**Background**
Job shops and repair shops turn short batches of bar, tube and rings on centre lathes of about 11 kW. They need a hand-operated, self-centring three-jaw lathe chuck that one person can load and tighten without setting each jaw. We expect to sell 2,000 a year.

**Goals**
- Grip bars of 6 to 100 mm from outside, and rings with bores of 70 to 220 mm from inside.
- Pass a 65 mm bar through the middle.
- Give at least 30 kN of total grip at 150 Nm on the key, to hold a cutting torque of 200 Nm on a 100 mm bar.
- Keep its grip when the key is taken out. Speed up to 2,000 rpm.
- Run-out of ground bars: 0.05 mm or better.
- Last ten years at 15,000 clampings a year, one in ten at 150 Nm and the rest at 100 Nm or less.

**Constraints**
- Spindle: bayonet short taper, ISO 702-3 / DIN 55027 size 6. Taper 106.375 mm at the face, 7°7'30" a side, nose 14 mm high; seating face 165 mm across; four M12 studs and a 19.05 mm drive button on a 133.4 mm circle; stud holes 23 mm.
- Key: 12 mm square with a 400 mm crossbar. Hoisting: M10 eye to DIN 580.
- Body up to 280 mm across. From spindle face to jaw tips, at most 155 mm. With work gripped, nothing may swing outside 360 mm. Only the jaws may stand out from the rim.
- Mass up to 35 kg.
- Coolant, chips and iron dust; a grease gun once a shift.
- Works cost up to 750 dollars.
- We have turning, milling, gear cutting, grinding, sheet metal, welding and heat treatment. Suppliers offer castings, forgings, pressings, extrusions, mouldings, bar and standard parts.

---

**What the cut and the hand ask for**

1. **Grip.** At a friction of 0.15, 200 Nm on a 100 mm bar needs 200 / (0.15 × 0.05) = 26.7 kN, so the 30 kN in the brief is a true minimum. I rate the chuck at 46 kN for 150 Nm, or 15.3 kN a jaw. Fresh grease can raise this to an estimated 73 kN, so each jaw is designed for 24.3 kN.

2. **Speed.** A jaw weighs about 0.9 kg. With a 100 mm bar its middle runs at about 93 mm radius, so at 2,000 rpm it pulls outward with 0.9 × 0.093 × 209² = 3.7 kN, or 11 kN for three. An 11 kW lathe has only 53 Nm left at that speed, which needs 7 kN of grip.

**Moving three jaws 47 mm together**

3. **A flat spiral drives the jaws.** Bars of 6 to 100 mm need 47 mm of jaw travel. Wedge bars at 15° would have to slide 47 / tan 15° = 175 mm, which a body of this size has no room for, unless the jaws are released and reset. A spiral covers the range in one movement.

4. **Pitch 10 mm.** At the first turn, 55.5 mm radius, the lead angle is atan(10 / (2π × 55.5)) = 1.6°. Even at a friction of 0.10 the friction angle is 5.7°, so the grip stays without a latch. A pitch of 8 mm would leave jaw teeth about 3.8 mm thick instead of 4.8, and raise their bending stress 1.6 times at the same height and load.

5. **Bevel pinions turn the scroll.** A bar put straight into the scroll would need at least 30,000 × 0.077 × 0.171 = 395 Nm for the minimum grip. That is 990 N in each hand on the 400 mm crossbar. Ten teeth driving 63 give 6.3 to 1, and the hands then supply 375 N each at 150 Nm. Three pinions keep one within reach and balance each other.

**Fitting bar, spiral and pinions into 250 mm**

6. **Diameters grow from the bar.** The 65 mm bar gets a 76 mm bore. The hub round it is 104 mm, which leaves a 14 mm wall for the pinions' inner bearings. The spiral makes 3.7 turns, out to 92 mm radius, so that three teeth of every jaw still bear on a 100 mm bar. The scroll is therefore 190 mm across, and the rim that carries the pinion heads brings the body to 250 mm.

7. **One body, closed from behind.** The 190 mm scroll can't enter through the spindle's taper, so a separate rear flange is needed. I keep hub, jaw guides and rim in one piece. A front plate would add another fit between guides and hub, and with it more run-out.

8. **Depth.** Face to spindle seat is 102 mm and the jaws stand 36 mm out. Another 10 mm of solid body would add about 3.2 kg.

**Keeping the jaws straight under load**

9. **Ribs in the slots.** The grip acts 18 mm above the face on a bar, but about 30 mm above it on a ring held by the first step; the teeth bear about 25.4 mm below it. With such a ring the tipping moment reaches 24.3 kN × 55.4 mm = 1,346 Nm a jaw. Two ribs, 9 mm thick, have to take it in side grooves; the stress and fatigue life at their roots must still be worked out. The jaw is 104 mm long, so 75 mm of it is still in the slot on a 100 mm bar.

10. **One-piece stepped jaws.** Separate top jaws need screws in the 16.5 mm web between the grooves; an M12 thread would leave 2.25 mm a side. Steps at 47.5 and 89 mm radius, with the nose at 20 mm, grip the rings.

11. **Three different jaws.** The spiral advances a third of a pitch from slot to slot, so the teeth are offset by 3.33 mm from jaw to jaw. One, two or three dots pair each jaw with its slot.

12. **A tapered nose.** With 0.04 mm of guide play the jaw tips as it grips. The nose is ground 0.035 mm tighter in front, so it then lies nearly parallel to the bar.

**Materials that the cost aim decides**

13. **Body and flange: ductile iron, sand cast.** A steel body would bear more grip, but the brief needs only 30 kN. Casting gives the cavity and hub close to size.

14. **Scroll and pinions: 20MnCr5; jaws: 16MnCr5; all case hardened.** The load on the pinion's teeth is 150 / 0.0132 = 11.4 kN at mid-length. I ask for about 60 HRC on scroll and pinions and 58 on the jaws. Spiral and jaw teeth have R1 roots, because bending there sets their life.

**Making, at 2,000 a year**
- **Body:** cast, stress relieved, turned and milled. Slots open at both ends let a T-slot cutter through. Ribs and flanks are induction hardened. Hub, recess, face and rim are ground in one holding, then the guides.
- **Rear flange:** cast, turned, drilled and milled; spigot, taper and both seating faces are ground together.
- **Scroll:** drop forged, turned, spiral and teeth milled, hardened, ground and balanced. A trough lets the bevel cutter run out.
- **Jaws:** milled from bar, hardened and ground.
- **Pinions:** turned from bar, sockets broached, teeth milled, hardened, journals ground.
- **Retaining screws, studs and collar nuts:** turned from 42CrMo4, tempered and blackened.
- **Badge and warning plate:** laser-cut aluminium, 0.5 mm; the same laser engraves the words.
- **Bought:** six M10 × 25 screws to ISO 4762 and seven 8 mm drive-in ball nipples.

**Assembly**
1. Press in the seven nipples and bond the badge and the warning plate.
2. Lay the body face down and grease the hub.
3. Lower the scroll over the hub.
4. Push the pinions in through the rim and fit their retaining screws from behind.
5. Pack the bevel teeth with grease, set the flange into its recess and draw it down with its six screws. One screw hole is 5° off, so it goes on one way only. The flange also covers the retaining screws' heads.
6. Fit the studs and run the nuts down on their collars.
7. Wind the jaws into their marked slots, in the order 1, 2, 3. Test run-out, grip and balance.

**Check against the brief**
- **Bars 6 to 100 mm:** met; 4.3 to 118 mm.
- **Bores 70 to 220 mm:** met; about 60 to 250 mm. The curved steps bear on their edges in bores under 95 mm (first step) or 178 mm (second), and may mark thin rings.
- **65 mm bar:** met; bore 76 mm.
- **Grip 30 kN, 200 Nm:** to be tested. At the widest opening I estimate only 36 kN of the rated 46, which still holds 36,000 × 0.15 × 0.05 = 270 Nm. Dry, the grip may halve to 18 kN, which holds only 135 Nm and misses both aims.
- **Grip without the key:** met; lead angle under 2°.
- **2,000 rpm:** to be tested; about 25 kN should remain on a 100 mm bar.
- **Run-out 0.05 mm:** to be tested. Hub play gives 0.02 and the spigot up to 0.01 mm, before grinding scatter.
- **Life:** to be tested. The brief asks for 150,000 clampings, 15,000 of them at full torque. For the teeth I estimate 180,000 at full torque on one diameter with three teeth bearing, but only 20,000 above 107 mm, where two bear. There 100 Nm loads a tooth as 150 Nm does with three, so ten years would use 15 / 20 + 135 / 180 = 1.5 lives. Steady work on such bars, which the brief doesn't ask for, needs a lower key torque.
- **Spindle, key and eye:** met; taper 106.375 mm at 7.125° a side, 16 mm deep for the 14 mm nose; four M12 studs on 133.4 mm, their collars 21.5 mm for the 23 mm holes; button hole 19.5 mm, socket 12.1 mm, eye thread M10. The chuck doesn't fit a bolted A2-6 nose.
- **Body 280 mm:** met; 250 mm.
- **Length 155 mm:** met; 138 mm.
- **Swing 360 mm:** met; 326 mm at the widest grip.
- **Clear rim:** met; the pinions' outer edges lie about 1.3 mm below it.
- **Mass 35 kg:** met; about 30 kg.
- **Dirt and grease:** to be tested. The flange shuts out chips from behind, but there are no rubber seals, and chips can reach the spiral through the jaw slots. One nipple feeds the spiral and the scroll's seat. Repacking the bevel teeth and pinion journals by hand twice a year wouldn't be enough, since a dry drive could leave 36 / 2 = 18 kN of grip, so two more nipples at each pinion take the grease gun there. One way ends on the inner journal, at 47 mm radius. The other spans 98 to 102 mm, over the start of the head's journal and 98 − 94 = 4 mm from the teeth, which carry the grease round as they turn. Whether enough stays on them at 2,000 rpm has to be tried; if not, the bevel drive needs a shield that keeps it in. A large bar covers the inner nipples, so the chuck is greased empty.
- **Cost 750 dollars:** not costed. Cast iron, one-piece jaws and pinions from bar serve it; grinding the spiral is the main risk, and needs a quote first.

One hazard stays open: there is no outward stop. The jaws wind right out for cleaning, so they must not be tightened on bars over 118 mm. Beyond that a jaw may hang on a single tooth and fly out at speed, so each jaw has a line on both sides that reaches the rim at this opening. Beside the jaw the rim lies 124.2 mm out, and from a 40 mm bar to 118 mm the jaw moves 59 − 20 = 39 mm, so the line is cut at 124.2 − 39 = 85.2 mm on a jaw set to 40 mm. A plate on the face warns never to start the spindle with a line past the rim. Lines and plate only warn; they hold nothing back. Before release the chuck needs a stop that holds the jaws at 118 mm and can be let go only for cleaning.

design.py (build123d, millimetres) builds the pieces and their assembly, and ends with product, the parts list, where each made piece names the folder of its shop programs. Its other words: bodies: what moves as one, the first standing still; joins: how the copies of a body hold; joints: a tree, each at 0 in the pose drawn; stops: copies that meet at the end of a range; couples: gears, screws, belts and cables; order: each copy with the way it comes from, and how far; show: about six seconds of the product at work; stands: false if it is held, hung or bolted down; mounted: what a wall, door or bench holds; comes_out: pulls right out; part_of: the larger machine; yearly: how many are made in a year; spec: the ratings, loads, sizes and flows of such a product.

FILE: design.py
"""Three-jaw self-centring scroll chuck, 250 mm, with a size 6 bayonet short taper."""
from math import acos, atan2, cos, degrees, hypot, pi, radians, sin, tan

from build123d import *


# Body, flange, scroll and jaws share one origin: the middle of the face, z out of it, slot 1 along x.
PLAY = 0.04  # of ground, bored and reamed fits
HUB_PLAY, END_FLOAT = 0.02, 0.15  # of the scroll: on the ground hub, and before the flange
EDGE = 0.5  # small chamfers
MARK_D, MARK_DEPTH, MARK_PITCH, MARK_AT = 3, 0.5, 5, 120  # one, two or three dots pair each jaw with its slot
JAWS = 3
SLOT_ANGLES = [k * 360 / JAWS for k in range(JAWS)]
PINION_ANGLES = [a + 180 / JAWS for a in SLOT_ANGLES]

# Body
BODY_R, BODY_BACK, BODY_CHAMFER = 125, -101, 1.5
BORE_R, BORE_CHAMFER = 38, 1
HUB_END = -65
SCROLL_BORE_R, CAVITY_R, CAVITY_FLOOR = 52, 96, -23
HUB_R = SCROLL_BORE_R - HUB_PLAY / 2
RECESS_R, RECESS_FLOOR = 119, -82  # takes the rear flange
SLOT_W, SLOT_FLOOR = 28, -28
RIB_TOP, RIB_BOTTOM, RIB_GAP = -7, -16, 20  # the slot's flanks guide the jaw both before and behind the ribs
UNDERCUT_W, RIB_RELIEF = 28.5, 2.5  # grinding reliefs at the ribs' roots
EYE_M, EYE_Z, EYE_ANGLE = 10, -48, SLOT_ANGLES[1]  # takes a DIN 580 lifting eye, over the centre of mass
EYE_SEAT_D, EYE_SEAT_R, EYE_TAP_DEPTH, EYE_DRILL_DEPTH = 26, 124, 20, 23
BADGE_D, BADGE_T, BADGE_AT, BADGE_ANGLE = 21, 0.5, 74, PINION_ANGLES[1]
BADGE_SEAT_D, BADGE_SEAT_DEPTH = 21.2, 0.6
WARNING_D, WARNING_SEAT_D, WARNING_ANGLE = 36, 36.2, PINION_ANGLES[2]  # a plate as thick and as far out as the badge
NIPPLE_D, NIPPLE_AT, NIPPLE_ANGLE = 8, 71, PINION_ANGLES[0]
PINION_NIPPLES_AT = (47, 100)  # over each pinion's inner journal, and over the start of its head, beside the teeth
NIPPLE_L, NIPPLE_BALL, NIPPLE_TIGHT, GREASE_WAY_D = 9, 4, 0.08, 4

# Scroll: its square thread grows anticlockwise, so a clockwise key closes the jaws; under 2 degrees of lead, it locks itself
PITCH, THREAD_W = 10, 5
THREAD_ROOT, CREST_CHAMFER = 1, 0.7  # radius at the roots of spiral and jaw teeth, and the chamfer that clears it
SPIRAL_R, SPIRAL_START, SPIRAL_ARCS, ARC = 55.5, 120, 44, 30  # first radius and angle, arcs, degrees of each
SPIRAL_EYE = PITCH * ARC / 360 / (2 * sin(radians(ARC / 2)))  # the arcs' centres lie on this radius
SCROLL_R, SCROLL_FRONT, SCROLL_BACK = 95, CAVITY_FLOOR - PLAY, -45
LAND_R, TROUGH_FLOOR = 63, -38.5  # thrust land, and the trough in which the bevel teeth end

# Straight bevel gears, 20 degrees, stub teeth
MODULE, PRESSURE, BACKLASH = 3, radians(20), 0.3  # two thirds of the backlash come off the scroll's stronger teeth
PINION_TEETH, SCROLL_TEETH = 10, 63
PINION_ADDENDUM, SCROLL_ADDENDUM, SHIFT = 2.9, 1.8, 0.25
TOE, HEEL = 72, 94  # the teeth's ends, from the chuck's axis
RATIO = SCROLL_TEETH / PINION_TEETH
CONE_DISTANCE = MODULE / 2 * hypot(PINION_TEETH, SCROLL_TEETH)
PINION_TIP_SLOPE = tan(atan2(PINION_TEETH, SCROLL_TEETH) + atan2(PINION_ADDENDUM, CONE_DISTANCE))
SCROLL_TIP_SLOPE = tan(atan2(PINION_TEETH, SCROLL_TEETH) - atan2(SCROLL_ADDENDUM, CONE_DISTANCE))

# Pinion: its own z is the distance from the chuck's axis
PINION_Z, PINION_D, PINION_END, PINION_CHAMFER = -54, 36, 122.5, 1
HEAD_START, RELIEF_D, RELIEF_R, NECK_D, SHOULDER_R = 99, 21, 2, 16, 0.8
PILOT_D, PILOT_END, PILOT_SHOULDER, PILOT_FLOOR = 12, 42, 53.5, 40
SOCKET_AF, SOCKET_MOUTH = 12.1, 17.5  # takes a 12 mm square chuck key
SOCKET_DEPTH, SOCKET_DRILL, SOCKET_DRILL_DEPTH = 16, 12.5, 18.5
GROOVE_AT, GROOVE_R = 108, 3.1  # for the retaining screw

# Retaining screw, M8 with a plain shank
RETAINER_M, RETAINER_THREAD_L, RETAINER_L = 8, 12, 35
RETAINER_PIN_D, RETAINER_HOLE_D, RETAINER_HOLE_DEPTH = 5.9, 6, 42
RETAINER_HEAD_D, RETAINER_HEAD_H, RETAINER_SLOT = 12, 4, (1.6, 2)
RETAINER_SEAT_D, RETAINER_SEAT_DEPTH, RETAINER_TAP_DEPTH = 13, 4.5, 19
RETAINER_NECK = (6.2, 2.5)  # thread relief, diameter and width

# Jaws, set to a 40 mm bar
NOSE_R, NOSE_W, NOSE_BEVEL = 20, 7.5, 30
NOSE_TAPER = 0.035  # the nose is ground tighter in front, and lies parallel once the grip tips the jaw in its guide
NOSE_GROOVE_W, NOSE_GROOVE_DEPTH, NOSE_GROOVE_PITCH, NOSE_GROOVES = 2, 1, 6.5, 8
JAW_W, JAW_TOP, JAW_END_R, JAW_CHAMFER = SLOT_W - PLAY, 36, 124, 0.8
STEPS = [(47.5, 20, 68.5), (89, 4, 109.5)]  # riser's radius, height of the seat below it, the seat's outer radius
SEAT_RISE, RELIEF_H, RELIEF_DEPTH = 0.5, 4, 2.5
SERRATION_W, SERRATION_DEPTH, SERRATION_PITCH, SERRATIONS = 1, 0.6, 2.8, 3
WEB_W, JAW_BOTTOM = 16.5, -22.7
GROOVE_ROOT = 1.5  # radius at the roots of the guide grooves, clear of the ribs
TOOTH_T, TOOTH_TIP, TEETH = 4.8, SLOT_FLOOR + THREAD_ROOT, 9
TOOTH_FULL_R, TOOTH_HOLLOW_R = 50, 110  # clear the innermost and the outermost turn
FIRST_TOOTH = SPIRAL_R - PITCH * (SPIRAL_START / 360 + 2.5)  # of jaw 1
CLOSED_R, OPEN_R = NOSE_W / 2 * tan(radians(NOSE_BEVEL)), 59  # grips bars of 4.3 to 118, with two teeth or more of each jaw in the spiral
LIMIT_AT = (BODY_R ** 2 - JAW_W ** 2 / 4) ** 0.5 - (OPEN_R - NOSE_R)  # lines on the jaw's sides, which reach the rim at OPEN_R
LIMIT_W, LIMIT_TOP = 1, 3  # they end below the outer step's relief

# Rear flange: bayonet short taper, ISO 702-3 / DIN 55027 size 6
FLANGE_BACK, RING_R, GAP = -102, 64, 0.3
WEB_INNER, WEB_Z = -69, -74  # the web slopes with the pinions' teeth, and is thickest at the studs
SPIGOT_R = RECESS_R  # transition fit, ground size on size
NOTCH_W, NOTCH_FLOOR = 20, -64  # clears a pinion's neck
TAPER_R, TAPER_ANGLE, TAPER_DEPTH = 106.375 / 2, 7.125, 16
BUTTON_D, BUTTON_DEPTH, BUTTON_ANGLE = 19.5, 8, EYE_ANGLE + 180  # for the spindle's 19.05 button; it balances the eye's hole
STUD_CIRCLE_R, STUDS, STUD_ANGLE = 133.4 / 2, 4, BUTTON_ANGLE - 30
SCREW_M, SCREW_L, SCREWS, SCREW_CIRCLE_R, SCREW_ANGLE = 10, 25, 6, 107, 30  # ISO 4762
SCREW_HEAD_D, SCREW_KEY, SCREW_HOLE_D, SCREW_SEAT_D, SCREW_SEAT_DEPTH = 16, 8, 11, 18, 11
SCREW_TAP_DEPTH, SCREW_DRILL_DEPTH = 20, 25
SCREW_OFFSET, JACKS = 5, 2  # degrees off for one screw, so that the flange fits one way only; jacking threads

# Bayonet stud M12 x 50 and collar nut, DIN 55027 size 6: both pass the spindle's 23 mm holes
STUD_M, STUD_L, STUD_IN, STUD_TAP_DEPTH = 12, 50, 23, 26
COLLAR_D, COLLAR_L, FLATS_AF, FLATS_L = 21.5, 20, 18, 8
STUD_NECK, STUD_ROOT, STUD_LEAD = (9.4, 3.5), 1.2, 1.3  # thread relief, diameter and width, its radius, and chamfer
NUT_H, NUT_COLLAR_H = 15, 4  # off the lathe the nuts are run down on the collars

COARSE = {8: 1.25, 10: 1.5, 12: 1.75}  # ISO metric pitches
UP = (Align.CENTER, Align.CENTER, Align.MIN)
DOWN = (Align.CENTER, Align.CENTER, Align.MAX)


def polar(r, angle):
    return Vector(r * cos(radians(angle)), r * sin(radians(angle)))


def turned(outline):
    """The solid of an (r, z) outline about z; a third number is the corner's radius."""
    with BuildPart() as part:
        with BuildSketch(Plane.XZ) as sketch:
            Polygon(*[corner[:2] for corner in outline], align=None)
            for r, z, radius in (corner for corner in outline if len(corner) > 2):
                fillet(sketch.vertices().sort_by_distance((r, z))[0], radius)
        revolve(axis=Axis.Z)
    return part.part


def radial(angle, z=PINION_Z):
    """A place on the chuck's axis whose own z points outward."""
    return Rot(0, 0, angle) * Pos(0, 0, z) * Rot(0, 90, 0)


def ring_of(r, count, start):
    return [polar(r, start + k * 360 / count) for k in range(count)]


RETAINER_PLACES = [Vector(GROOVE_AT, PINION_D / 2).rotate(Axis.Z, a) for a in PINION_ANGLES]
SCREW_PLACES = [polar(SCREW_CIRCLE_R, SCREW_ANGLE - SCREW_OFFSET), *ring_of(SCREW_CIRCLE_R, SCREWS, SCREW_ANGLE)[1:]]
JACK_PLACES = ring_of(SCREW_CIRCLE_R, JACKS, 0)
STUD_PLACES = ring_of(STUD_CIRCLE_R, STUDS, STUD_ANGLE)
SLOT_MARKS = [polar(MARK_AT - k * MARK_PITCH, a) for n, a in enumerate(SLOT_ANGLES, 1) for k in range(n)]
NIPPLE_PLACES = [polar(NIPPLE_AT, NIPPLE_ANGLE), *[polar(r, a) for r in PINION_NIPPLES_AT for a in PINION_ANGLES]]  # the first feeds the spiral


def spiral_arc(k, offset=0):
    """Centre, radius and first angle of the spiral's k-th arc, offset outward from the thread's middle."""
    start = SPIRAL_START + k * ARC
    return polar(SPIRAL_EYE, start + ARC / 2 + 90), SPIRAL_R + offset + PITCH * (k + 0.5) * ARC / 360, start


def gap_section(teeth, mate, width, addendum, dedendum):
    """Half a bevel tooth gap on the back cone, from the pitch point: its involute flank, root end first."""
    pitch_r = CONE_DISTANCE * teeth / mate
    base_r = pitch_r * cos(PRESSURE)

    def flank(r):
        roll = acos(min(1, base_r / r))
        half = width / 2 / pitch_r + tan(roll) - roll - tan(PRESSURE) + PRESSURE
        return Vector(r * cos(half) - pitch_r, r * sin(half))

    low, high = pitch_r - dedendum, pitch_r + addendum + MODULE / 3
    return [flank(low + (high - low) * k / 6) for k in range(7)]


WIDTH_SHIFT = 2 * SHIFT * MODULE * tan(PRESSURE)
PINION_GAP = gap_section(PINION_TEETH, SCROLL_TEETH, pi * MODULE / 2 + BACKLASH / 3 - WIDTH_SHIFT, PINION_ADDENDUM, SCROLL_ADDENDUM)
SCROLL_GAP = gap_section(SCROLL_TEETH, PINION_TEETH, pi * MODULE / 2 + 2 * BACKLASH / 3 + WIDTH_SHIFT, SCROLL_ADDENDUM, PINION_ADDENDUM)


def tooth_gap(flank, teeth, mate):
    """One gap with a round root, tapering to the pitch cone's apex at the origin."""
    cone = atan2(teeth, mate)
    along, outward = Vector(sin(cone), 0, cos(cone)), Vector(cos(cone), 0, -sin(cone))
    with BuildPart() as gap:
        for distance in (TOE - MODULE / 2, CONE_DISTANCE + MODULE / 2):
            side = [p * (distance / CONE_DISTANCE) for p in flank]
            other = [Vector(p.X, -p.Y) for p in side]
            with BuildSketch(Plane(along * distance, outward, along)):
                with BuildLine():
                    first = Spline(*side)
                    TangentArc(side[0], other[0], tangent=-(first % 0))
                    Spline(*other)
                    Line(side[-1], other[-1])
                make_face()
        loft(ruled=True)
    return gap.part


BODY_OUTLINE = [
    (BORE_R + BORE_CHAMFER, 0), (BODY_R - BODY_CHAMFER, 0), (BODY_R, -BODY_CHAMFER),
    (BODY_R, BODY_BACK + BODY_CHAMFER), (BODY_R - BODY_CHAMFER, BODY_BACK),
    (RECESS_R + EDGE, BODY_BACK), (RECESS_R, BODY_BACK + EDGE), (RECESS_R, RECESS_FLOOR),
    (CAVITY_R, RECESS_FLOOR), (CAVITY_R, CAVITY_FLOOR), (HUB_R, CAVITY_FLOOR),
    (HUB_R, HUB_END + BORE_CHAMFER), (HUB_R - BORE_CHAMFER, HUB_END),
    (BORE_R + BORE_CHAMFER, HUB_END), (BORE_R, HUB_END + BORE_CHAMFER), (BORE_R, -BORE_CHAMFER)]
SLOT_SECTION = [(SLOT_W, 0, RIB_TOP), (UNDERCUT_W, RIB_TOP + RIB_RELIEF, RIB_TOP), (RIB_GAP, RIB_TOP, RIB_BOTTOM),
                (UNDERCUT_W, RIB_BOTTOM, RIB_BOTTOM - RIB_RELIEF), (SLOT_W, RIB_BOTTOM, SLOT_FLOOR)]


def make_body():
    with BuildPart() as body:
        add(turned(BODY_OUTLINE))
        # Jaw slots, each with two guide ribs
        for angle in SLOT_ANGLES:
            with BuildSketch(Plane.YZ.rotated((0, 0, angle))):
                for width, top, bottom in SLOT_SECTION:
                    with Locations((0, (top + bottom) / 2)):
                        Rectangle(width, top - bottom)
            extrude(amount=BODY_R, mode=Mode.SUBTRACT)
        with Locations((0, 0, SLOT_FLOOR)), Locations(*SLOT_MARKS):
            Cylinder(MARK_D / 2, MARK_DEPTH, align=DOWN, mode=Mode.SUBTRACT)
        # Spot face and thread for the lifting eye
        with Locations(radial(EYE_ANGLE, EYE_Z) * Pos(0, 0, EYE_SEAT_R)):
            Cylinder(EYE_SEAT_D / 2, EYE_M, align=UP, mode=Mode.SUBTRACT)
            Cylinder(EYE_M / 2, EYE_TAP_DEPTH, align=DOWN, mode=Mode.SUBTRACT)
            Cylinder((EYE_M - COARSE[EYE_M]) / 2, EYE_DRILL_DEPTH, align=DOWN, mode=Mode.SUBTRACT)
        # Pinion seats in rim and hub
        with Locations(*[radial(a) * Pos(0, 0, BODY_R) for a in PINION_ANGLES]):
            Cylinder(PINION_D / 2, BODY_R - TOE, align=DOWN, mode=Mode.SUBTRACT)
            Cylinder(PILOT_D / 2, BODY_R - PILOT_FLOOR, align=DOWN, mode=Mode.SUBTRACT)
        # Tapped holes in the recess
        with Locations((0, 0, RECESS_FLOOR)):
            with Locations(*RETAINER_PLACES):
                for d, depth in ((RETAINER_SEAT_D, RETAINER_SEAT_DEPTH), (RETAINER_M, RETAINER_TAP_DEPTH), (RETAINER_HOLE_D, RETAINER_HOLE_DEPTH)):
                    Cylinder(d / 2, depth, align=UP, mode=Mode.SUBTRACT)
            with Locations(*SCREW_PLACES):
                Cylinder(SCREW_M / 2, SCREW_TAP_DEPTH, align=UP, mode=Mode.SUBTRACT)
                Cylinder((SCREW_M - COARSE[SCREW_M]) / 2, SCREW_DRILL_DEPTH, align=UP, mode=Mode.SUBTRACT)
        # Seats of badge, warning plate and nipples, and the grease ways to spiral and pinions
        with Locations(polar(BADGE_AT, BADGE_ANGLE)):
            Cylinder(BADGE_SEAT_D / 2, BADGE_SEAT_DEPTH, align=DOWN, mode=Mode.SUBTRACT)
        with Locations(polar(BADGE_AT, WARNING_ANGLE)):
            Cylinder(WARNING_SEAT_D / 2, BADGE_SEAT_DEPTH, align=DOWN, mode=Mode.SUBTRACT)
        with Locations(*NIPPLE_PLACES):
            Cylinder(NIPPLE_D / 2, NIPPLE_L + EDGE, align=DOWN, mode=Mode.SUBTRACT)
        with Locations(NIPPLE_PLACES[0]):
            Cylinder(GREASE_WAY_D / 2, -CAVITY_FLOOR, align=DOWN, mode=Mode.SUBTRACT)
        with Locations(*NIPPLE_PLACES[1:]):
            Cylinder(GREASE_WAY_D / 2, -PINION_Z, align=DOWN, mode=Mode.SUBTRACT)
    return body.part


RING_FACE = SCROLL_BACK - END_FLOAT
TAPER_FLOOR = FLANGE_BACK + TAPER_DEPTH
TAPER_SLOPE = tan(radians(TAPER_ANGLE))
TAPER_END_R = TAPER_R - TAPER_DEPTH * TAPER_SLOPE
TAPER_MOUTH_R = TAPER_R - BORE_CHAMFER * TAPER_SLOPE  # where the lead-in ends


def make_rear_flange():
    with BuildPart() as flange:
        add(turned([
            (BORE_R + BORE_CHAMFER, HUB_END - GAP), (HUB_R + GAP, HUB_END - GAP), (HUB_R + GAP, RING_FACE),
            (RING_R, RING_FACE), (RING_R, WEB_INNER), (CAVITY_R - GAP, WEB_Z), (CAVITY_R - GAP, RECESS_FLOOR),
            (SPIGOT_R - BORE_CHAMFER, RECESS_FLOOR), (SPIGOT_R, RECESS_FLOOR - BORE_CHAMFER),
            (SPIGOT_R, FLANGE_BACK + BORE_CHAMFER), (SPIGOT_R - BORE_CHAMFER, FLANGE_BACK),
            (TAPER_MOUTH_R + BORE_CHAMFER, FLANGE_BACK), (TAPER_MOUTH_R, FLANGE_BACK + BORE_CHAMFER), (TAPER_END_R, TAPER_FLOOR),
            (BORE_R, TAPER_FLOOR), (BORE_R, HUB_END - GAP - BORE_CHAMFER)]))
        # The ring backs the scroll between the pinions
        with Locations((0, 0, NOTCH_FLOOR)), PolarLocations(HUB_R, JAWS, PINION_ANGLES[0]):
            Box(HUB_R, NOTCH_W, -NOTCH_FLOOR, align=UP, mode=Mode.SUBTRACT)
        with Locations((0, 0, FLANGE_BACK)):
            with Locations(*SCREW_PLACES):
                Cylinder(SCREW_SEAT_D / 2, SCREW_SEAT_DEPTH, align=UP, mode=Mode.SUBTRACT)
                Cylinder(SCREW_HOLE_D / 2, RECESS_FLOOR - FLANGE_BACK, align=UP, mode=Mode.SUBTRACT)
            with Locations(*JACK_PLACES):
                Cylinder(SCREW_M / 2, RECESS_FLOOR - FLANGE_BACK, align=UP, mode=Mode.SUBTRACT)
            with Locations(*STUD_PLACES):
                Cylinder(STUD_M / 2, STUD_TAP_DEPTH, align=UP, mode=Mode.SUBTRACT)
            with Locations(polar(STUD_CIRCLE_R, BUTTON_ANGLE)):
                Cylinder(BUTTON_D / 2, BUTTON_DEPTH, align=UP, mode=Mode.SUBTRACT)
    return flange.part


def scroll_tip(r):
    return PINION_Z + r * SCROLL_TIP_SLOPE


def make_scroll():
    with BuildPart() as scroll:
        with Locations((0, 0, SLOT_FLOOR)):
            Cylinder(BODY_R, SLOT_FLOOR - SCROLL_BACK, align=DOWN)
        # Spiral thread with round ends, round roots and a chamfered crest
        with BuildSketch(Plane.XY.offset(SLOT_FLOOR)):
            with BuildLine():
                inner, outer = ([CenterArc(*spiral_arc(k, side * THREAD_W / 2), ARC) for k in range(SPIRAL_ARCS)] for side in (-1, 1))
                TangentArc(inner[0] @ 0, outer[0] @ 0, tangent=-(inner[0] % 0))
                TangentArc(inner[-1] @ 1, outer[-1] @ 1, tangent=inner[-1] % 1)
            make_face()
        extrude(amount=SCROLL_FRONT - SLOT_FLOOR, dir=(0, 0, 1))
        fillet(scroll.edges(Select.LAST).group_by(Axis.Z)[0], THREAD_ROOT)
        chamfer(scroll.edges().group_by(Axis.Z)[-1], CREST_CHAMFER)
        # Bore, rim and back
        add(turned([
            (SCROLL_BORE_R, CAVITY_FLOOR), (SCROLL_R, CAVITY_FLOOR), (SCROLL_R, scroll_tip(SCROLL_R)),
            (TOE, scroll_tip(TOE)), (TOE, TROUGH_FLOOR), (LAND_R, TROUGH_FLOOR), (LAND_R, SCROLL_BACK),
            (SCROLL_BORE_R + EDGE, SCROLL_BACK), (SCROLL_BORE_R, SCROLL_BACK + EDGE)]), mode=Mode.INTERSECT)
        # Bevel teeth
        with Locations((0, 0, PINION_Z)), PolarLocations(0, SCROLL_TEETH):
            add(tooth_gap(SCROLL_GAP, SCROLL_TEETH, PINION_TEETH), mode=Mode.SUBTRACT)
    return scroll.part


HEAD_R, PILOT_R = (PINION_D - PLAY) / 2, (PILOT_D - PLAY) / 2


def make_pinion():
    with BuildPart() as pinion:
        add(turned([
            (0, PILOT_END), (PILOT_R - EDGE, PILOT_END), (PILOT_R, PILOT_END + EDGE), (PILOT_R, PILOT_SHOULDER, SHOULDER_R),
            (NECK_D / 2, PILOT_SHOULDER), (NECK_D / 2, TOE, SHOULDER_R), (TOE * PINION_TIP_SLOPE, TOE), (HEEL * PINION_TIP_SLOPE, HEEL),
            (RELIEF_D / 2, HEEL, RELIEF_R), (RELIEF_D / 2, HEAD_START, RELIEF_R), (HEAD_R - PINION_CHAMFER, HEAD_START),
            (HEAD_R, HEAD_START + PINION_CHAMFER), (HEAD_R, PINION_END - PINION_CHAMFER), (HEAD_R - PINION_CHAMFER, PINION_END),
            (SOCKET_MOUTH / 2, PINION_END), (SOCKET_DRILL / 2, PINION_END - (SOCKET_MOUTH - SOCKET_DRILL) / 2),
            (SOCKET_DRILL / 2, PINION_END - SOCKET_DRILL_DEPTH), (0, PINION_END - SOCKET_DRILL_DEPTH - SOCKET_DRILL / 2 / tan(radians(70)))]))
        with PolarLocations(0, PINION_TEETH):
            add(tooth_gap(PINION_GAP, PINION_TEETH, SCROLL_TEETH), mode=Mode.SUBTRACT)
        with Locations((0, 0, GROOVE_AT)):
            Torus(PINION_D / 2, GROOVE_R, mode=Mode.SUBTRACT)
        with BuildSketch(Plane.XY.offset(PINION_END)):
            RectangleRounded(SOCKET_AF, SOCKET_AF, EDGE)
        extrude(amount=-SOCKET_DEPTH, mode=Mode.SUBTRACT)
    return pinion.part


SHOULDER_X = NOSE_R + (JAW_W - NOSE_W) / 2 * tan(radians(NOSE_BEVEL))
GROOVE_TOP, GROOVE_BOTTOM = RIB_TOP + PLAY / 2, RIB_BOTTOM - PLAY / 2
NOSE_PLANE = Plane((NOSE_R, 0, JAW_TOP), z_dir=(JAW_BOTTOM - JAW_TOP, 0, -NOSE_TAPER))
NOSE_LEVELS = [JAW_TOP - (k + 1) * NOSE_GROOVE_PITCH for k in range(NOSE_GROOVES)]


def serration_levels(seat):
    return [seat + RELIEF_H + (k + 1) * SERRATION_PITCH - SERRATION_W for k in range(SERRATIONS)]


def tooth_places(number):
    """Each jaw's teeth lie a third of a pitch further out than those of the jaw before."""
    return [FIRST_TOOTH + PITCH * (k + (number - 1) / JAWS) for k in range(TEETH)]


def jaw_marks(number):
    return [(MARK_AT, (k - (number - 1) / 2) * MARK_PITCH) for k in range(number)]


def make_jaw(number):
    outline, top = [(0, JAW_BOTTOM), (0, JAW_TOP)], JAW_TOP
    for riser, seat, seat_r in STEPS:
        outline += [(riser - JAW_CHAMFER, top), (riser, top - JAW_CHAMFER)]
        for z in reversed(serration_levels(seat)):
            outline += [(riser, z + SERRATION_W), (riser - SERRATION_DEPTH, z + SERRATION_W), (riser - SERRATION_DEPTH, z), (riser, z)]
        top = seat - SEAT_RISE
        outline += [(riser, seat + RELIEF_H), (riser - RELIEF_DEPTH, seat + RELIEF_H), (riser - RELIEF_DEPTH, seat), (seat_r, seat), (seat_r, top)]
    outline += [(JAW_END_R - JAW_CHAMFER, top), (JAW_END_R, top - JAW_CHAMFER), (JAW_END_R, JAW_BOTTOM)]
    with BuildPart() as jaw:
        # Serrated steps, with a relief and a raised seat at each root
        add(turned(outline), rotation=(0, 0, 180))
        # Crescent teeth
        for x in tooth_places(number):
            with BuildSketch(Plane.XY.offset(TOOTH_TIP)):
                with Locations((x + TOOTH_T / 2 - TOOTH_FULL_R, SPIRAL_EYE)):
                    Circle(TOOTH_FULL_R)
                with Locations((x - TOOTH_T / 2 - TOOTH_HOLLOW_R, SPIRAL_EYE)):
                    Circle(TOOTH_HOLLOW_R, mode=Mode.SUBTRACT)
            extrude(amount=JAW_BOTTOM - TOOTH_TIP)
        # Sides and pointed nose
        with BuildSketch():
            half = [(NOSE_R, NOSE_W / 2), (SHOULDER_X, JAW_W / 2), (BODY_R, JAW_W / 2)]
            Polygon(*[(x, -y) for x, y in half], *reversed(half), align=None)
        extrude(amount=JAW_TOP, both=True, mode=Mode.INTERSECT)
        # Round roots of the teeth
        flanks = jaw.edges().filter_by(GeomType.CIRCLE).filter_by(lambda edge: round(edge.radius) in (TOOTH_FULL_R, TOOTH_HOLLOW_R))
        fillet(flanks.group_by(Axis.Z)[1], THREAD_ROOT)
        split(bisect_by=NOSE_PLANE, keep=Keep.BOTTOM)
        # Cross grooves in the nose
        with Locations(*[(NOSE_R, 0, z) for z in NOSE_LEVELS]):
            Box(2 * NOSE_GROOVE_DEPTH, JAW_W, NOSE_GROOVE_W, mode=Mode.SUBTRACT)
        # Guide grooves
        with BuildSketch(Plane.YZ), Locations((0, (GROOVE_TOP + GROOVE_BOTTOM) / 2)), GridLocations(WEB_W + JAW_W, 0, 2, 1):
            RectangleRounded(JAW_W, GROOVE_TOP - GROOVE_BOTTOM, GROOVE_ROOT)
        extrude(amount=BODY_R, mode=Mode.SUBTRACT)
        # Lines that show the widest safe opening
        with Locations(*[(LIMIT_AT, side * JAW_W / 2, LIMIT_TOP) for side in (-1, 1)]):
            Box(LIMIT_W, 2 * MARK_DEPTH, LIMIT_TOP - RIB_TOP + EDGE, align=DOWN, mode=Mode.SUBTRACT)
        with Locations((0, 0, JAW_BOTTOM)), Locations(*jaw_marks(number)):
            Cylinder(MARK_D / 2, MARK_DEPTH, align=UP, mode=Mode.SUBTRACT)
    return jaw.part


def make_jaw_1():
    return make_jaw(1)


def make_jaw_2():
    return make_jaw(2)


def make_jaw_3():
    return make_jaw(3)


def make_retaining_screw():
    r, pin, (neck_d, neck_w), head = RETAINER_M / 2, RETAINER_PIN_D / 2, RETAINER_NECK, RETAINER_HEAD_D / 2
    with BuildPart() as screw:
        add(turned([
            (0, RETAINER_L), (pin - EDGE, RETAINER_L), (pin, RETAINER_L - EDGE), (pin, RETAINER_THREAD_L),
            (r, RETAINER_THREAD_L - r + pin), (r, neck_w), (neck_d / 2, neck_w), (neck_d / 2, 0), (head, 0),
            (head, EDGE - RETAINER_HEAD_H), (head - EDGE, -RETAINER_HEAD_H), (0, -RETAINER_HEAD_H)]))
        with Locations((0, 0, -RETAINER_HEAD_H)):
            Box(RETAINER_HEAD_D, *RETAINER_SLOT, align=UP, mode=Mode.SUBTRACT)
    return screw.part


def make_stud():
    r, lead, (neck_d, neck_w), collar = STUD_M / 2, STUD_LEAD, STUD_NECK, COLLAR_D / 2
    with BuildPart() as stud:
        add(turned([
            (0, -STUD_IN), (r - lead, -STUD_IN), (r, lead - STUD_IN), (r, -neck_w), (neck_d / 2, -neck_w, STUD_ROOT), (neck_d / 2, 0, STUD_ROOT),
            (collar - EDGE, 0), (collar, EDGE), (collar, COLLAR_L - EDGE), (collar - EDGE, COLLAR_L),
            (neck_d / 2, COLLAR_L, STUD_ROOT), (neck_d / 2, COLLAR_L + neck_w, STUD_ROOT), (r, COLLAR_L + neck_w),
            (r, STUD_L - lead), (r - lead, STUD_L), (0, STUD_L)]))
        # Spanner flats
        with Locations(*[(0, side * (FLATS_AF + COLLAR_D) / 2, COLLAR_L) for side in (-1, 1)]):
            Box(COLLAR_D, COLLAR_D, FLATS_L, align=DOWN, mode=Mode.SUBTRACT)
    return stud.part


def make_collar_nut():
    with BuildPart() as nut:
        with BuildSketch():
            RegularPolygon(FLATS_AF / 2, 6, major_radius=False)
        extrude(amount=NUT_H)
        Cylinder(COLLAR_D / 2, NUT_COLLAR_H, align=UP)
        Cone(FLATS_AF / 2 + NUT_H, FLATS_AF / 2, NUT_H, align=UP, mode=Mode.INTERSECT)
        Hole(STUD_M / 2)
    return nut.part


def make_badge():
    with BuildPart() as badge:
        Cylinder(BADGE_D / 2, BADGE_T, align=UP)
    return badge.part


def make_warning_plate():
    with BuildPart() as plate:
        Cylinder(WARNING_D / 2, BADGE_T, align=UP)
    return plate.part


def make_flange_screw():
    with BuildPart() as screw:
        Cylinder(SCREW_M / 2, SCREW_L, align=DOWN)
        Cylinder(SCREW_HEAD_D / 2, SCREW_M, align=UP)
        chamfer(screw.edges().sort_by(Axis.Z)[-1], 2 * EDGE)
        with BuildSketch(Plane.XY.offset(SCREW_M)):
            RegularPolygon(SCREW_KEY / 2, 6, major_radius=False)
        extrude(amount=-SCREW_M / 2, mode=Mode.SUBTRACT)
    return screw.part


def make_grease_nipple():
    with BuildPart() as nipple:
        Cylinder((NIPPLE_D + NIPPLE_TIGHT) / 2, NIPPLE_L, align=DOWN)
        chamfer(nipple.edges().filter_by(GeomType.CIRCLE), EDGE)
        Cone(NIPPLE_BALL / 4, NIPPLE_BALL / 2, NIPPLE_BALL / 4, align=DOWN, mode=Mode.SUBTRACT)
        with Locations((0, 0, -NIPPLE_BALL / 2 - EDGE / 2)):
            Sphere(NIPPLE_BALL / 2)
    return nipple.part


POSE = Pos(0, 0, BODY_R) * Rot(90, 0, 0) * Rot(0, 0, -90)
REARWARD = Rot(180, 0, 0)

if __name__ == "__main__":
    pinion, retainer, screw, stud, nut = make_pinion(), make_retaining_screw(), make_flange_screw(), make_stud(), make_collar_nut()
    nipple = make_grease_nipple()
    assembly = Compound(children=[
        POSE * make_body(),  # Body-1
        POSE * make_rear_flange(),  # Rear flange-1
        POSE * make_scroll(),  # Scroll-1
        POSE * Rot(0, 0, SLOT_ANGLES[0]) * make_jaw_1(),  # Jaw 1-1
        POSE * Rot(0, 0, SLOT_ANGLES[1]) * make_jaw_2(),  # Jaw 2-1
        POSE * Rot(0, 0, SLOT_ANGLES[2]) * make_jaw_3(),  # Jaw 3-1
        *[POSE * radial(a) * pinion for a in PINION_ANGLES],  # Pinion
        *[POSE * Pos(p.X, p.Y, RECESS_FLOOR + RETAINER_SEAT_DEPTH) * retainer for p in RETAINER_PLACES],  # Retaining screw
        *[POSE * Pos(p.X, p.Y, FLANGE_BACK + SCREW_SEAT_DEPTH) * REARWARD * screw for p in SCREW_PLACES],  # Flange screw
        *[POSE * Pos(p.X, p.Y, FLANGE_BACK) * REARWARD * stud for p in STUD_PLACES],  # Stud
        *[POSE * Pos(p.X, p.Y, FLANGE_BACK - COLLAR_L) * REARWARD * nut for p in STUD_PLACES],  # Collar nut
        *[POSE * Pos(p.X, p.Y, -EDGE) * nipple for p in NIPPLE_PLACES],  # Grease nipple
        POSE * Pos(polar(BADGE_AT, BADGE_ANGLE)) * Pos(0, 0, -BADGE_SEAT_DEPTH) * make_badge(),  # Badge-1
        POSE * Pos(polar(BADGE_AT, WARNING_ANGLE)) * Pos(0, 0, -BADGE_SEAT_DEPTH) * make_warning_plate(),  # Warning plate-1
    ])


def point(r, angle, z):
    return list((POSE * Pos(polar(r, angle)) * Pos(0, 0, z)).position)


def outward(angle):
    return [sin(radians(angle)), 0, -cos(radians(angle))]


def copies(name, count):
    return [f"{name}-{k + 1}" for k in range(count)]


def thread(male, d, place, start, end):
    return {"male": male, "d": d, "pitch": COARSE[d], "from": [place.X, place.Y, start], "to": [place.X, place.Y, end]}


FRONT, BACK, CENTRE = [0, -1, 0], [0, 1, 0], Vector()
NUMBERS = range(1, JAWS + 1)
SPIRAL_END_R = SPIRAL_R + PITCH * SPIRAL_ARCS * ARC / 360
STROKE = [CLOSED_R - NOSE_R, SPIRAL_END_R - PITCH / 2 - tooth_places(JAWS)[0]]  # from shut to the last place from which the spiral draws jaw 3 back
KEY_PER_MM = 360 / PITCH * RATIO  # degrees
KEY_RANGE = [s * KEY_PER_MM for s in STROKE]
KEY_TORQUE, JAW_FORCE, JAW_LOAD = 150, 46000 / JAWS, 73000 / JAWS  # Nm; N as rated, and when freshly greased

product = {
    "name": "Three-jaw scroll lathe chuck, 250 mm",
    "yearly": 2000,
    "part_of": "lathe",
    "stands": False,
    "mounted": ["Rear flange-1"],
    "pieces": {
        "Body": {"folder": "body", "material": "ductile iron", "finish": "steel", "threads": [
            *[thread(False, SCREW_M, p, RECESS_FLOOR, RECESS_FLOOR + SCREW_TAP_DEPTH) for p in SCREW_PLACES],
            *[thread(False, RETAINER_M, p, RECESS_FLOOR + RETAINER_SEAT_DEPTH, RECESS_FLOOR + RETAINER_TAP_DEPTH) for p in RETAINER_PLACES],
            {**thread(False, EYE_M, polar(EYE_SEAT_R, EYE_ANGLE), EYE_Z, EYE_Z), "to": list(polar(EYE_SEAT_R - EYE_TAP_DEPTH, EYE_ANGLE) + (0, 0, EYE_Z))}]},
        "Rear flange": {"folder": "rear_flange", "material": "ductile iron", "finish": "steel", "threads": [
            *[thread(False, STUD_M, p, FLANGE_BACK, FLANGE_BACK + STUD_TAP_DEPTH) for p in STUD_PLACES],
            *[thread(False, SCREW_M, p, FLANGE_BACK, RECESS_FLOOR) for p in JACK_PLACES]]},
        "Scroll": {"folder": "scroll", "material": "case-hardening steel 20MnCr5", "finish": "steel"},
        **{f"Jaw {n}": {"folder": f"jaw_{n}", "material": "case-hardening steel 16MnCr5", "finish": "steel"} for n in NUMBERS},
        "Pinion": {"folder": "pinion", "material": "case-hardening steel 20MnCr5", "finish": "steel"},
        "Retaining screw": {"folder": "retaining_screw", "material": "alloy steel 42CrMo4", "finish": "blackened steel",
                            "threads": [thread(True, RETAINER_M, CENTRE, RETAINER_NECK[1], RETAINER_THREAD_L)]},
        "Stud": {"folder": "stud", "material": "alloy steel 42CrMo4", "finish": "blackened steel",
                 "threads": [thread(True, STUD_M, CENTRE, -STUD_IN, -STUD_NECK[1]), thread(True, STUD_M, CENTRE, COLLAR_L + STUD_NECK[1], STUD_L)]},
        "Collar nut": {"folder": "collar_nut", "material": "alloy steel 42CrMo4", "finish": "blackened steel",
                       "threads": [thread(False, STUD_M, CENTRE, 0, NUT_H)]},
        "Badge": {"folder": "badge", "material": "aluminium 1050-H14", "finish": "aluminium"},
        "Warning plate": {"folder": "warning_plate", "material": "aluminium 1050-H14", "finish": "aluminium"},
        "Flange screw": {"bought": f"ISO4762 M{SCREW_M}x{SCREW_L}", "finish": "blackened steel"},
        "Grease nipple": {"bought": "drive-in ball grease nipple 8 x 9, DIN 3410 F", "material": "steel", "finish": "zinc steel", "grams": 2},
    },
    "bodies": {"body": ["Body-1"], "scroll": ["Scroll-1"],
               **{f"pinion {n}": [f"Pinion-{n}"] for n in NUMBERS}, **{f"jaw {n}": [f"Jaw {n}-1"] for n in NUMBERS}},
    "joins": [*[[name, "Body-1", "press"] for name in copies("Grease nipple", len(NIPPLE_PLACES))],
              ["Badge-1", "Body-1", "glue"], ["Warning plate-1", "Body-1", "glue"]],
    # Past the ranges' outer ends the jaws wind right out, and pinions and scroll then turn freely
    "joints": [
        *[{"name": f"pinion {n}", "type": "hinge", "on": "body", "moves": f"pinion {n}", "at": point(GROOVE_AT, a, PINION_Z),
           "axis": outward(a), "range": KEY_RANGE} for n, a in zip(NUMBERS, PINION_ANGLES)],
        {"name": "scroll", "type": "hinge", "on": "body", "moves": "scroll", "at": point(0, 0, TROUGH_FLOOR), "axis": BACK,
         "range": [a / RATIO for a in KEY_RANGE]},
        *[{"name": f"jaw {n}", "type": "slide", "on": "body", "moves": f"jaw {n}", "at": point(TOE, a, RIB_TOP), "axis": outward(a),
           "range": STROKE, "comes_out": True} for n, a in zip(NUMBERS, SLOT_ANGLES)],
    ],
    "couples": [
        {"follows": "scroll", "drive": "pinion 2", "ratio": 1 / RATIO, "between": ["Scroll-1", "Pinion-2"]},
        *[{"follows": f"pinion {n}", "drive": "scroll", "ratio": RATIO, "between": [f"Pinion-{n}", "Scroll-1"]} for n in (1, 3)],
        *[{"follows": f"jaw {n}", "drive": "scroll", "ratio": PITCH / 360, "between": [f"Jaw {n}-1", "Scroll-1"]} for n in NUMBERS],
    ],
    "stops": [{"joint": "jaw 1", "at": STROKE[0], "between": ["Jaw 1-1", "Jaw 2-1"]}],
    "order": [
        {"put": ["Body-1"]},
        {"put": [*copies("Grease nipple", len(NIPPLE_PLACES)), "Badge-1", "Warning plate-1"], "from": FRONT, "travel": 20},
        *[{"put": [f"Jaw {n}-1"], "from": outward(a), "travel": 110} for n, a in zip(NUMBERS, SLOT_ANGLES)],
        {"put": ["Scroll-1"], "from": BACK, "travel": 90},
        *[{"put": [f"Pinion-{n}"], "from": outward(a), "travel": 90} for n, a in zip(NUMBERS, PINION_ANGLES)],
        {"put": copies("Retaining screw", JAWS), "from": BACK, "travel": 65},
        {"put": ["Rear flange-1"], "from": BACK, "travel": 65},
        {"put": copies("Flange screw", SCREWS), "from": BACK, "travel": 45},
        {"put": copies("Stud", STUDS), "from": BACK, "travel": 30},
        {"put": copies("Collar nut", STUDS), "from": BACK, "travel": 25},
    ],
    "show": [{"move": {"pinion 2": KEY_RANGE[0]}, "seconds": 1.5}, {"move": {"pinion 2": (OPEN_R - NOSE_R) * KEY_PER_MM}, "seconds": 3},
             {"move": {"pinion 2": 0}, "seconds": 2}],
    "spec": {
        "size": [2 * BODY_R, JAW_TOP - FLANGE_BACK + STUD_L, 2 * BODY_R],
        "grams": 30000,
        "mates": [["Rear flange-1", "DIN 55027 size 6 bayonet chuck", point(0, 0, FLANGE_BACK), BACK],
                  ["Rear flange-1", f"PCD {2 * STUD_CIRCLE_R}"],
                  ["Body-1", f"M{EYE_M}", point(EYE_SEAT_R, EYE_ANGLE, EYE_Z), outward(EYE_ANGLE)],
                  ["Pinion-2", "square key 12"]],
        # The grip is rated up to OPEN_R; the rest of the stroke only winds the jaws out
        "work": [{"drive": "pinion 2", "by": "hand", "out": "jaw 1", "travel": OPEN_R - CLOSED_R, "newtons": JAW_FORCE, "rated": 1000 * KEY_TORQUE}],
        "loads": [{"joint": "pinion 2", "newton_metres": KEY_TORQUE},
                  *[{"on": f"Jaw {n}-1", "newtons": JAW_LOAD, "way": outward(a), "at": point(NOSE_R, a, JAW_TOP / 2)} for n, a in zip(NUMBERS, SLOT_ANGLES)]],
    },
}
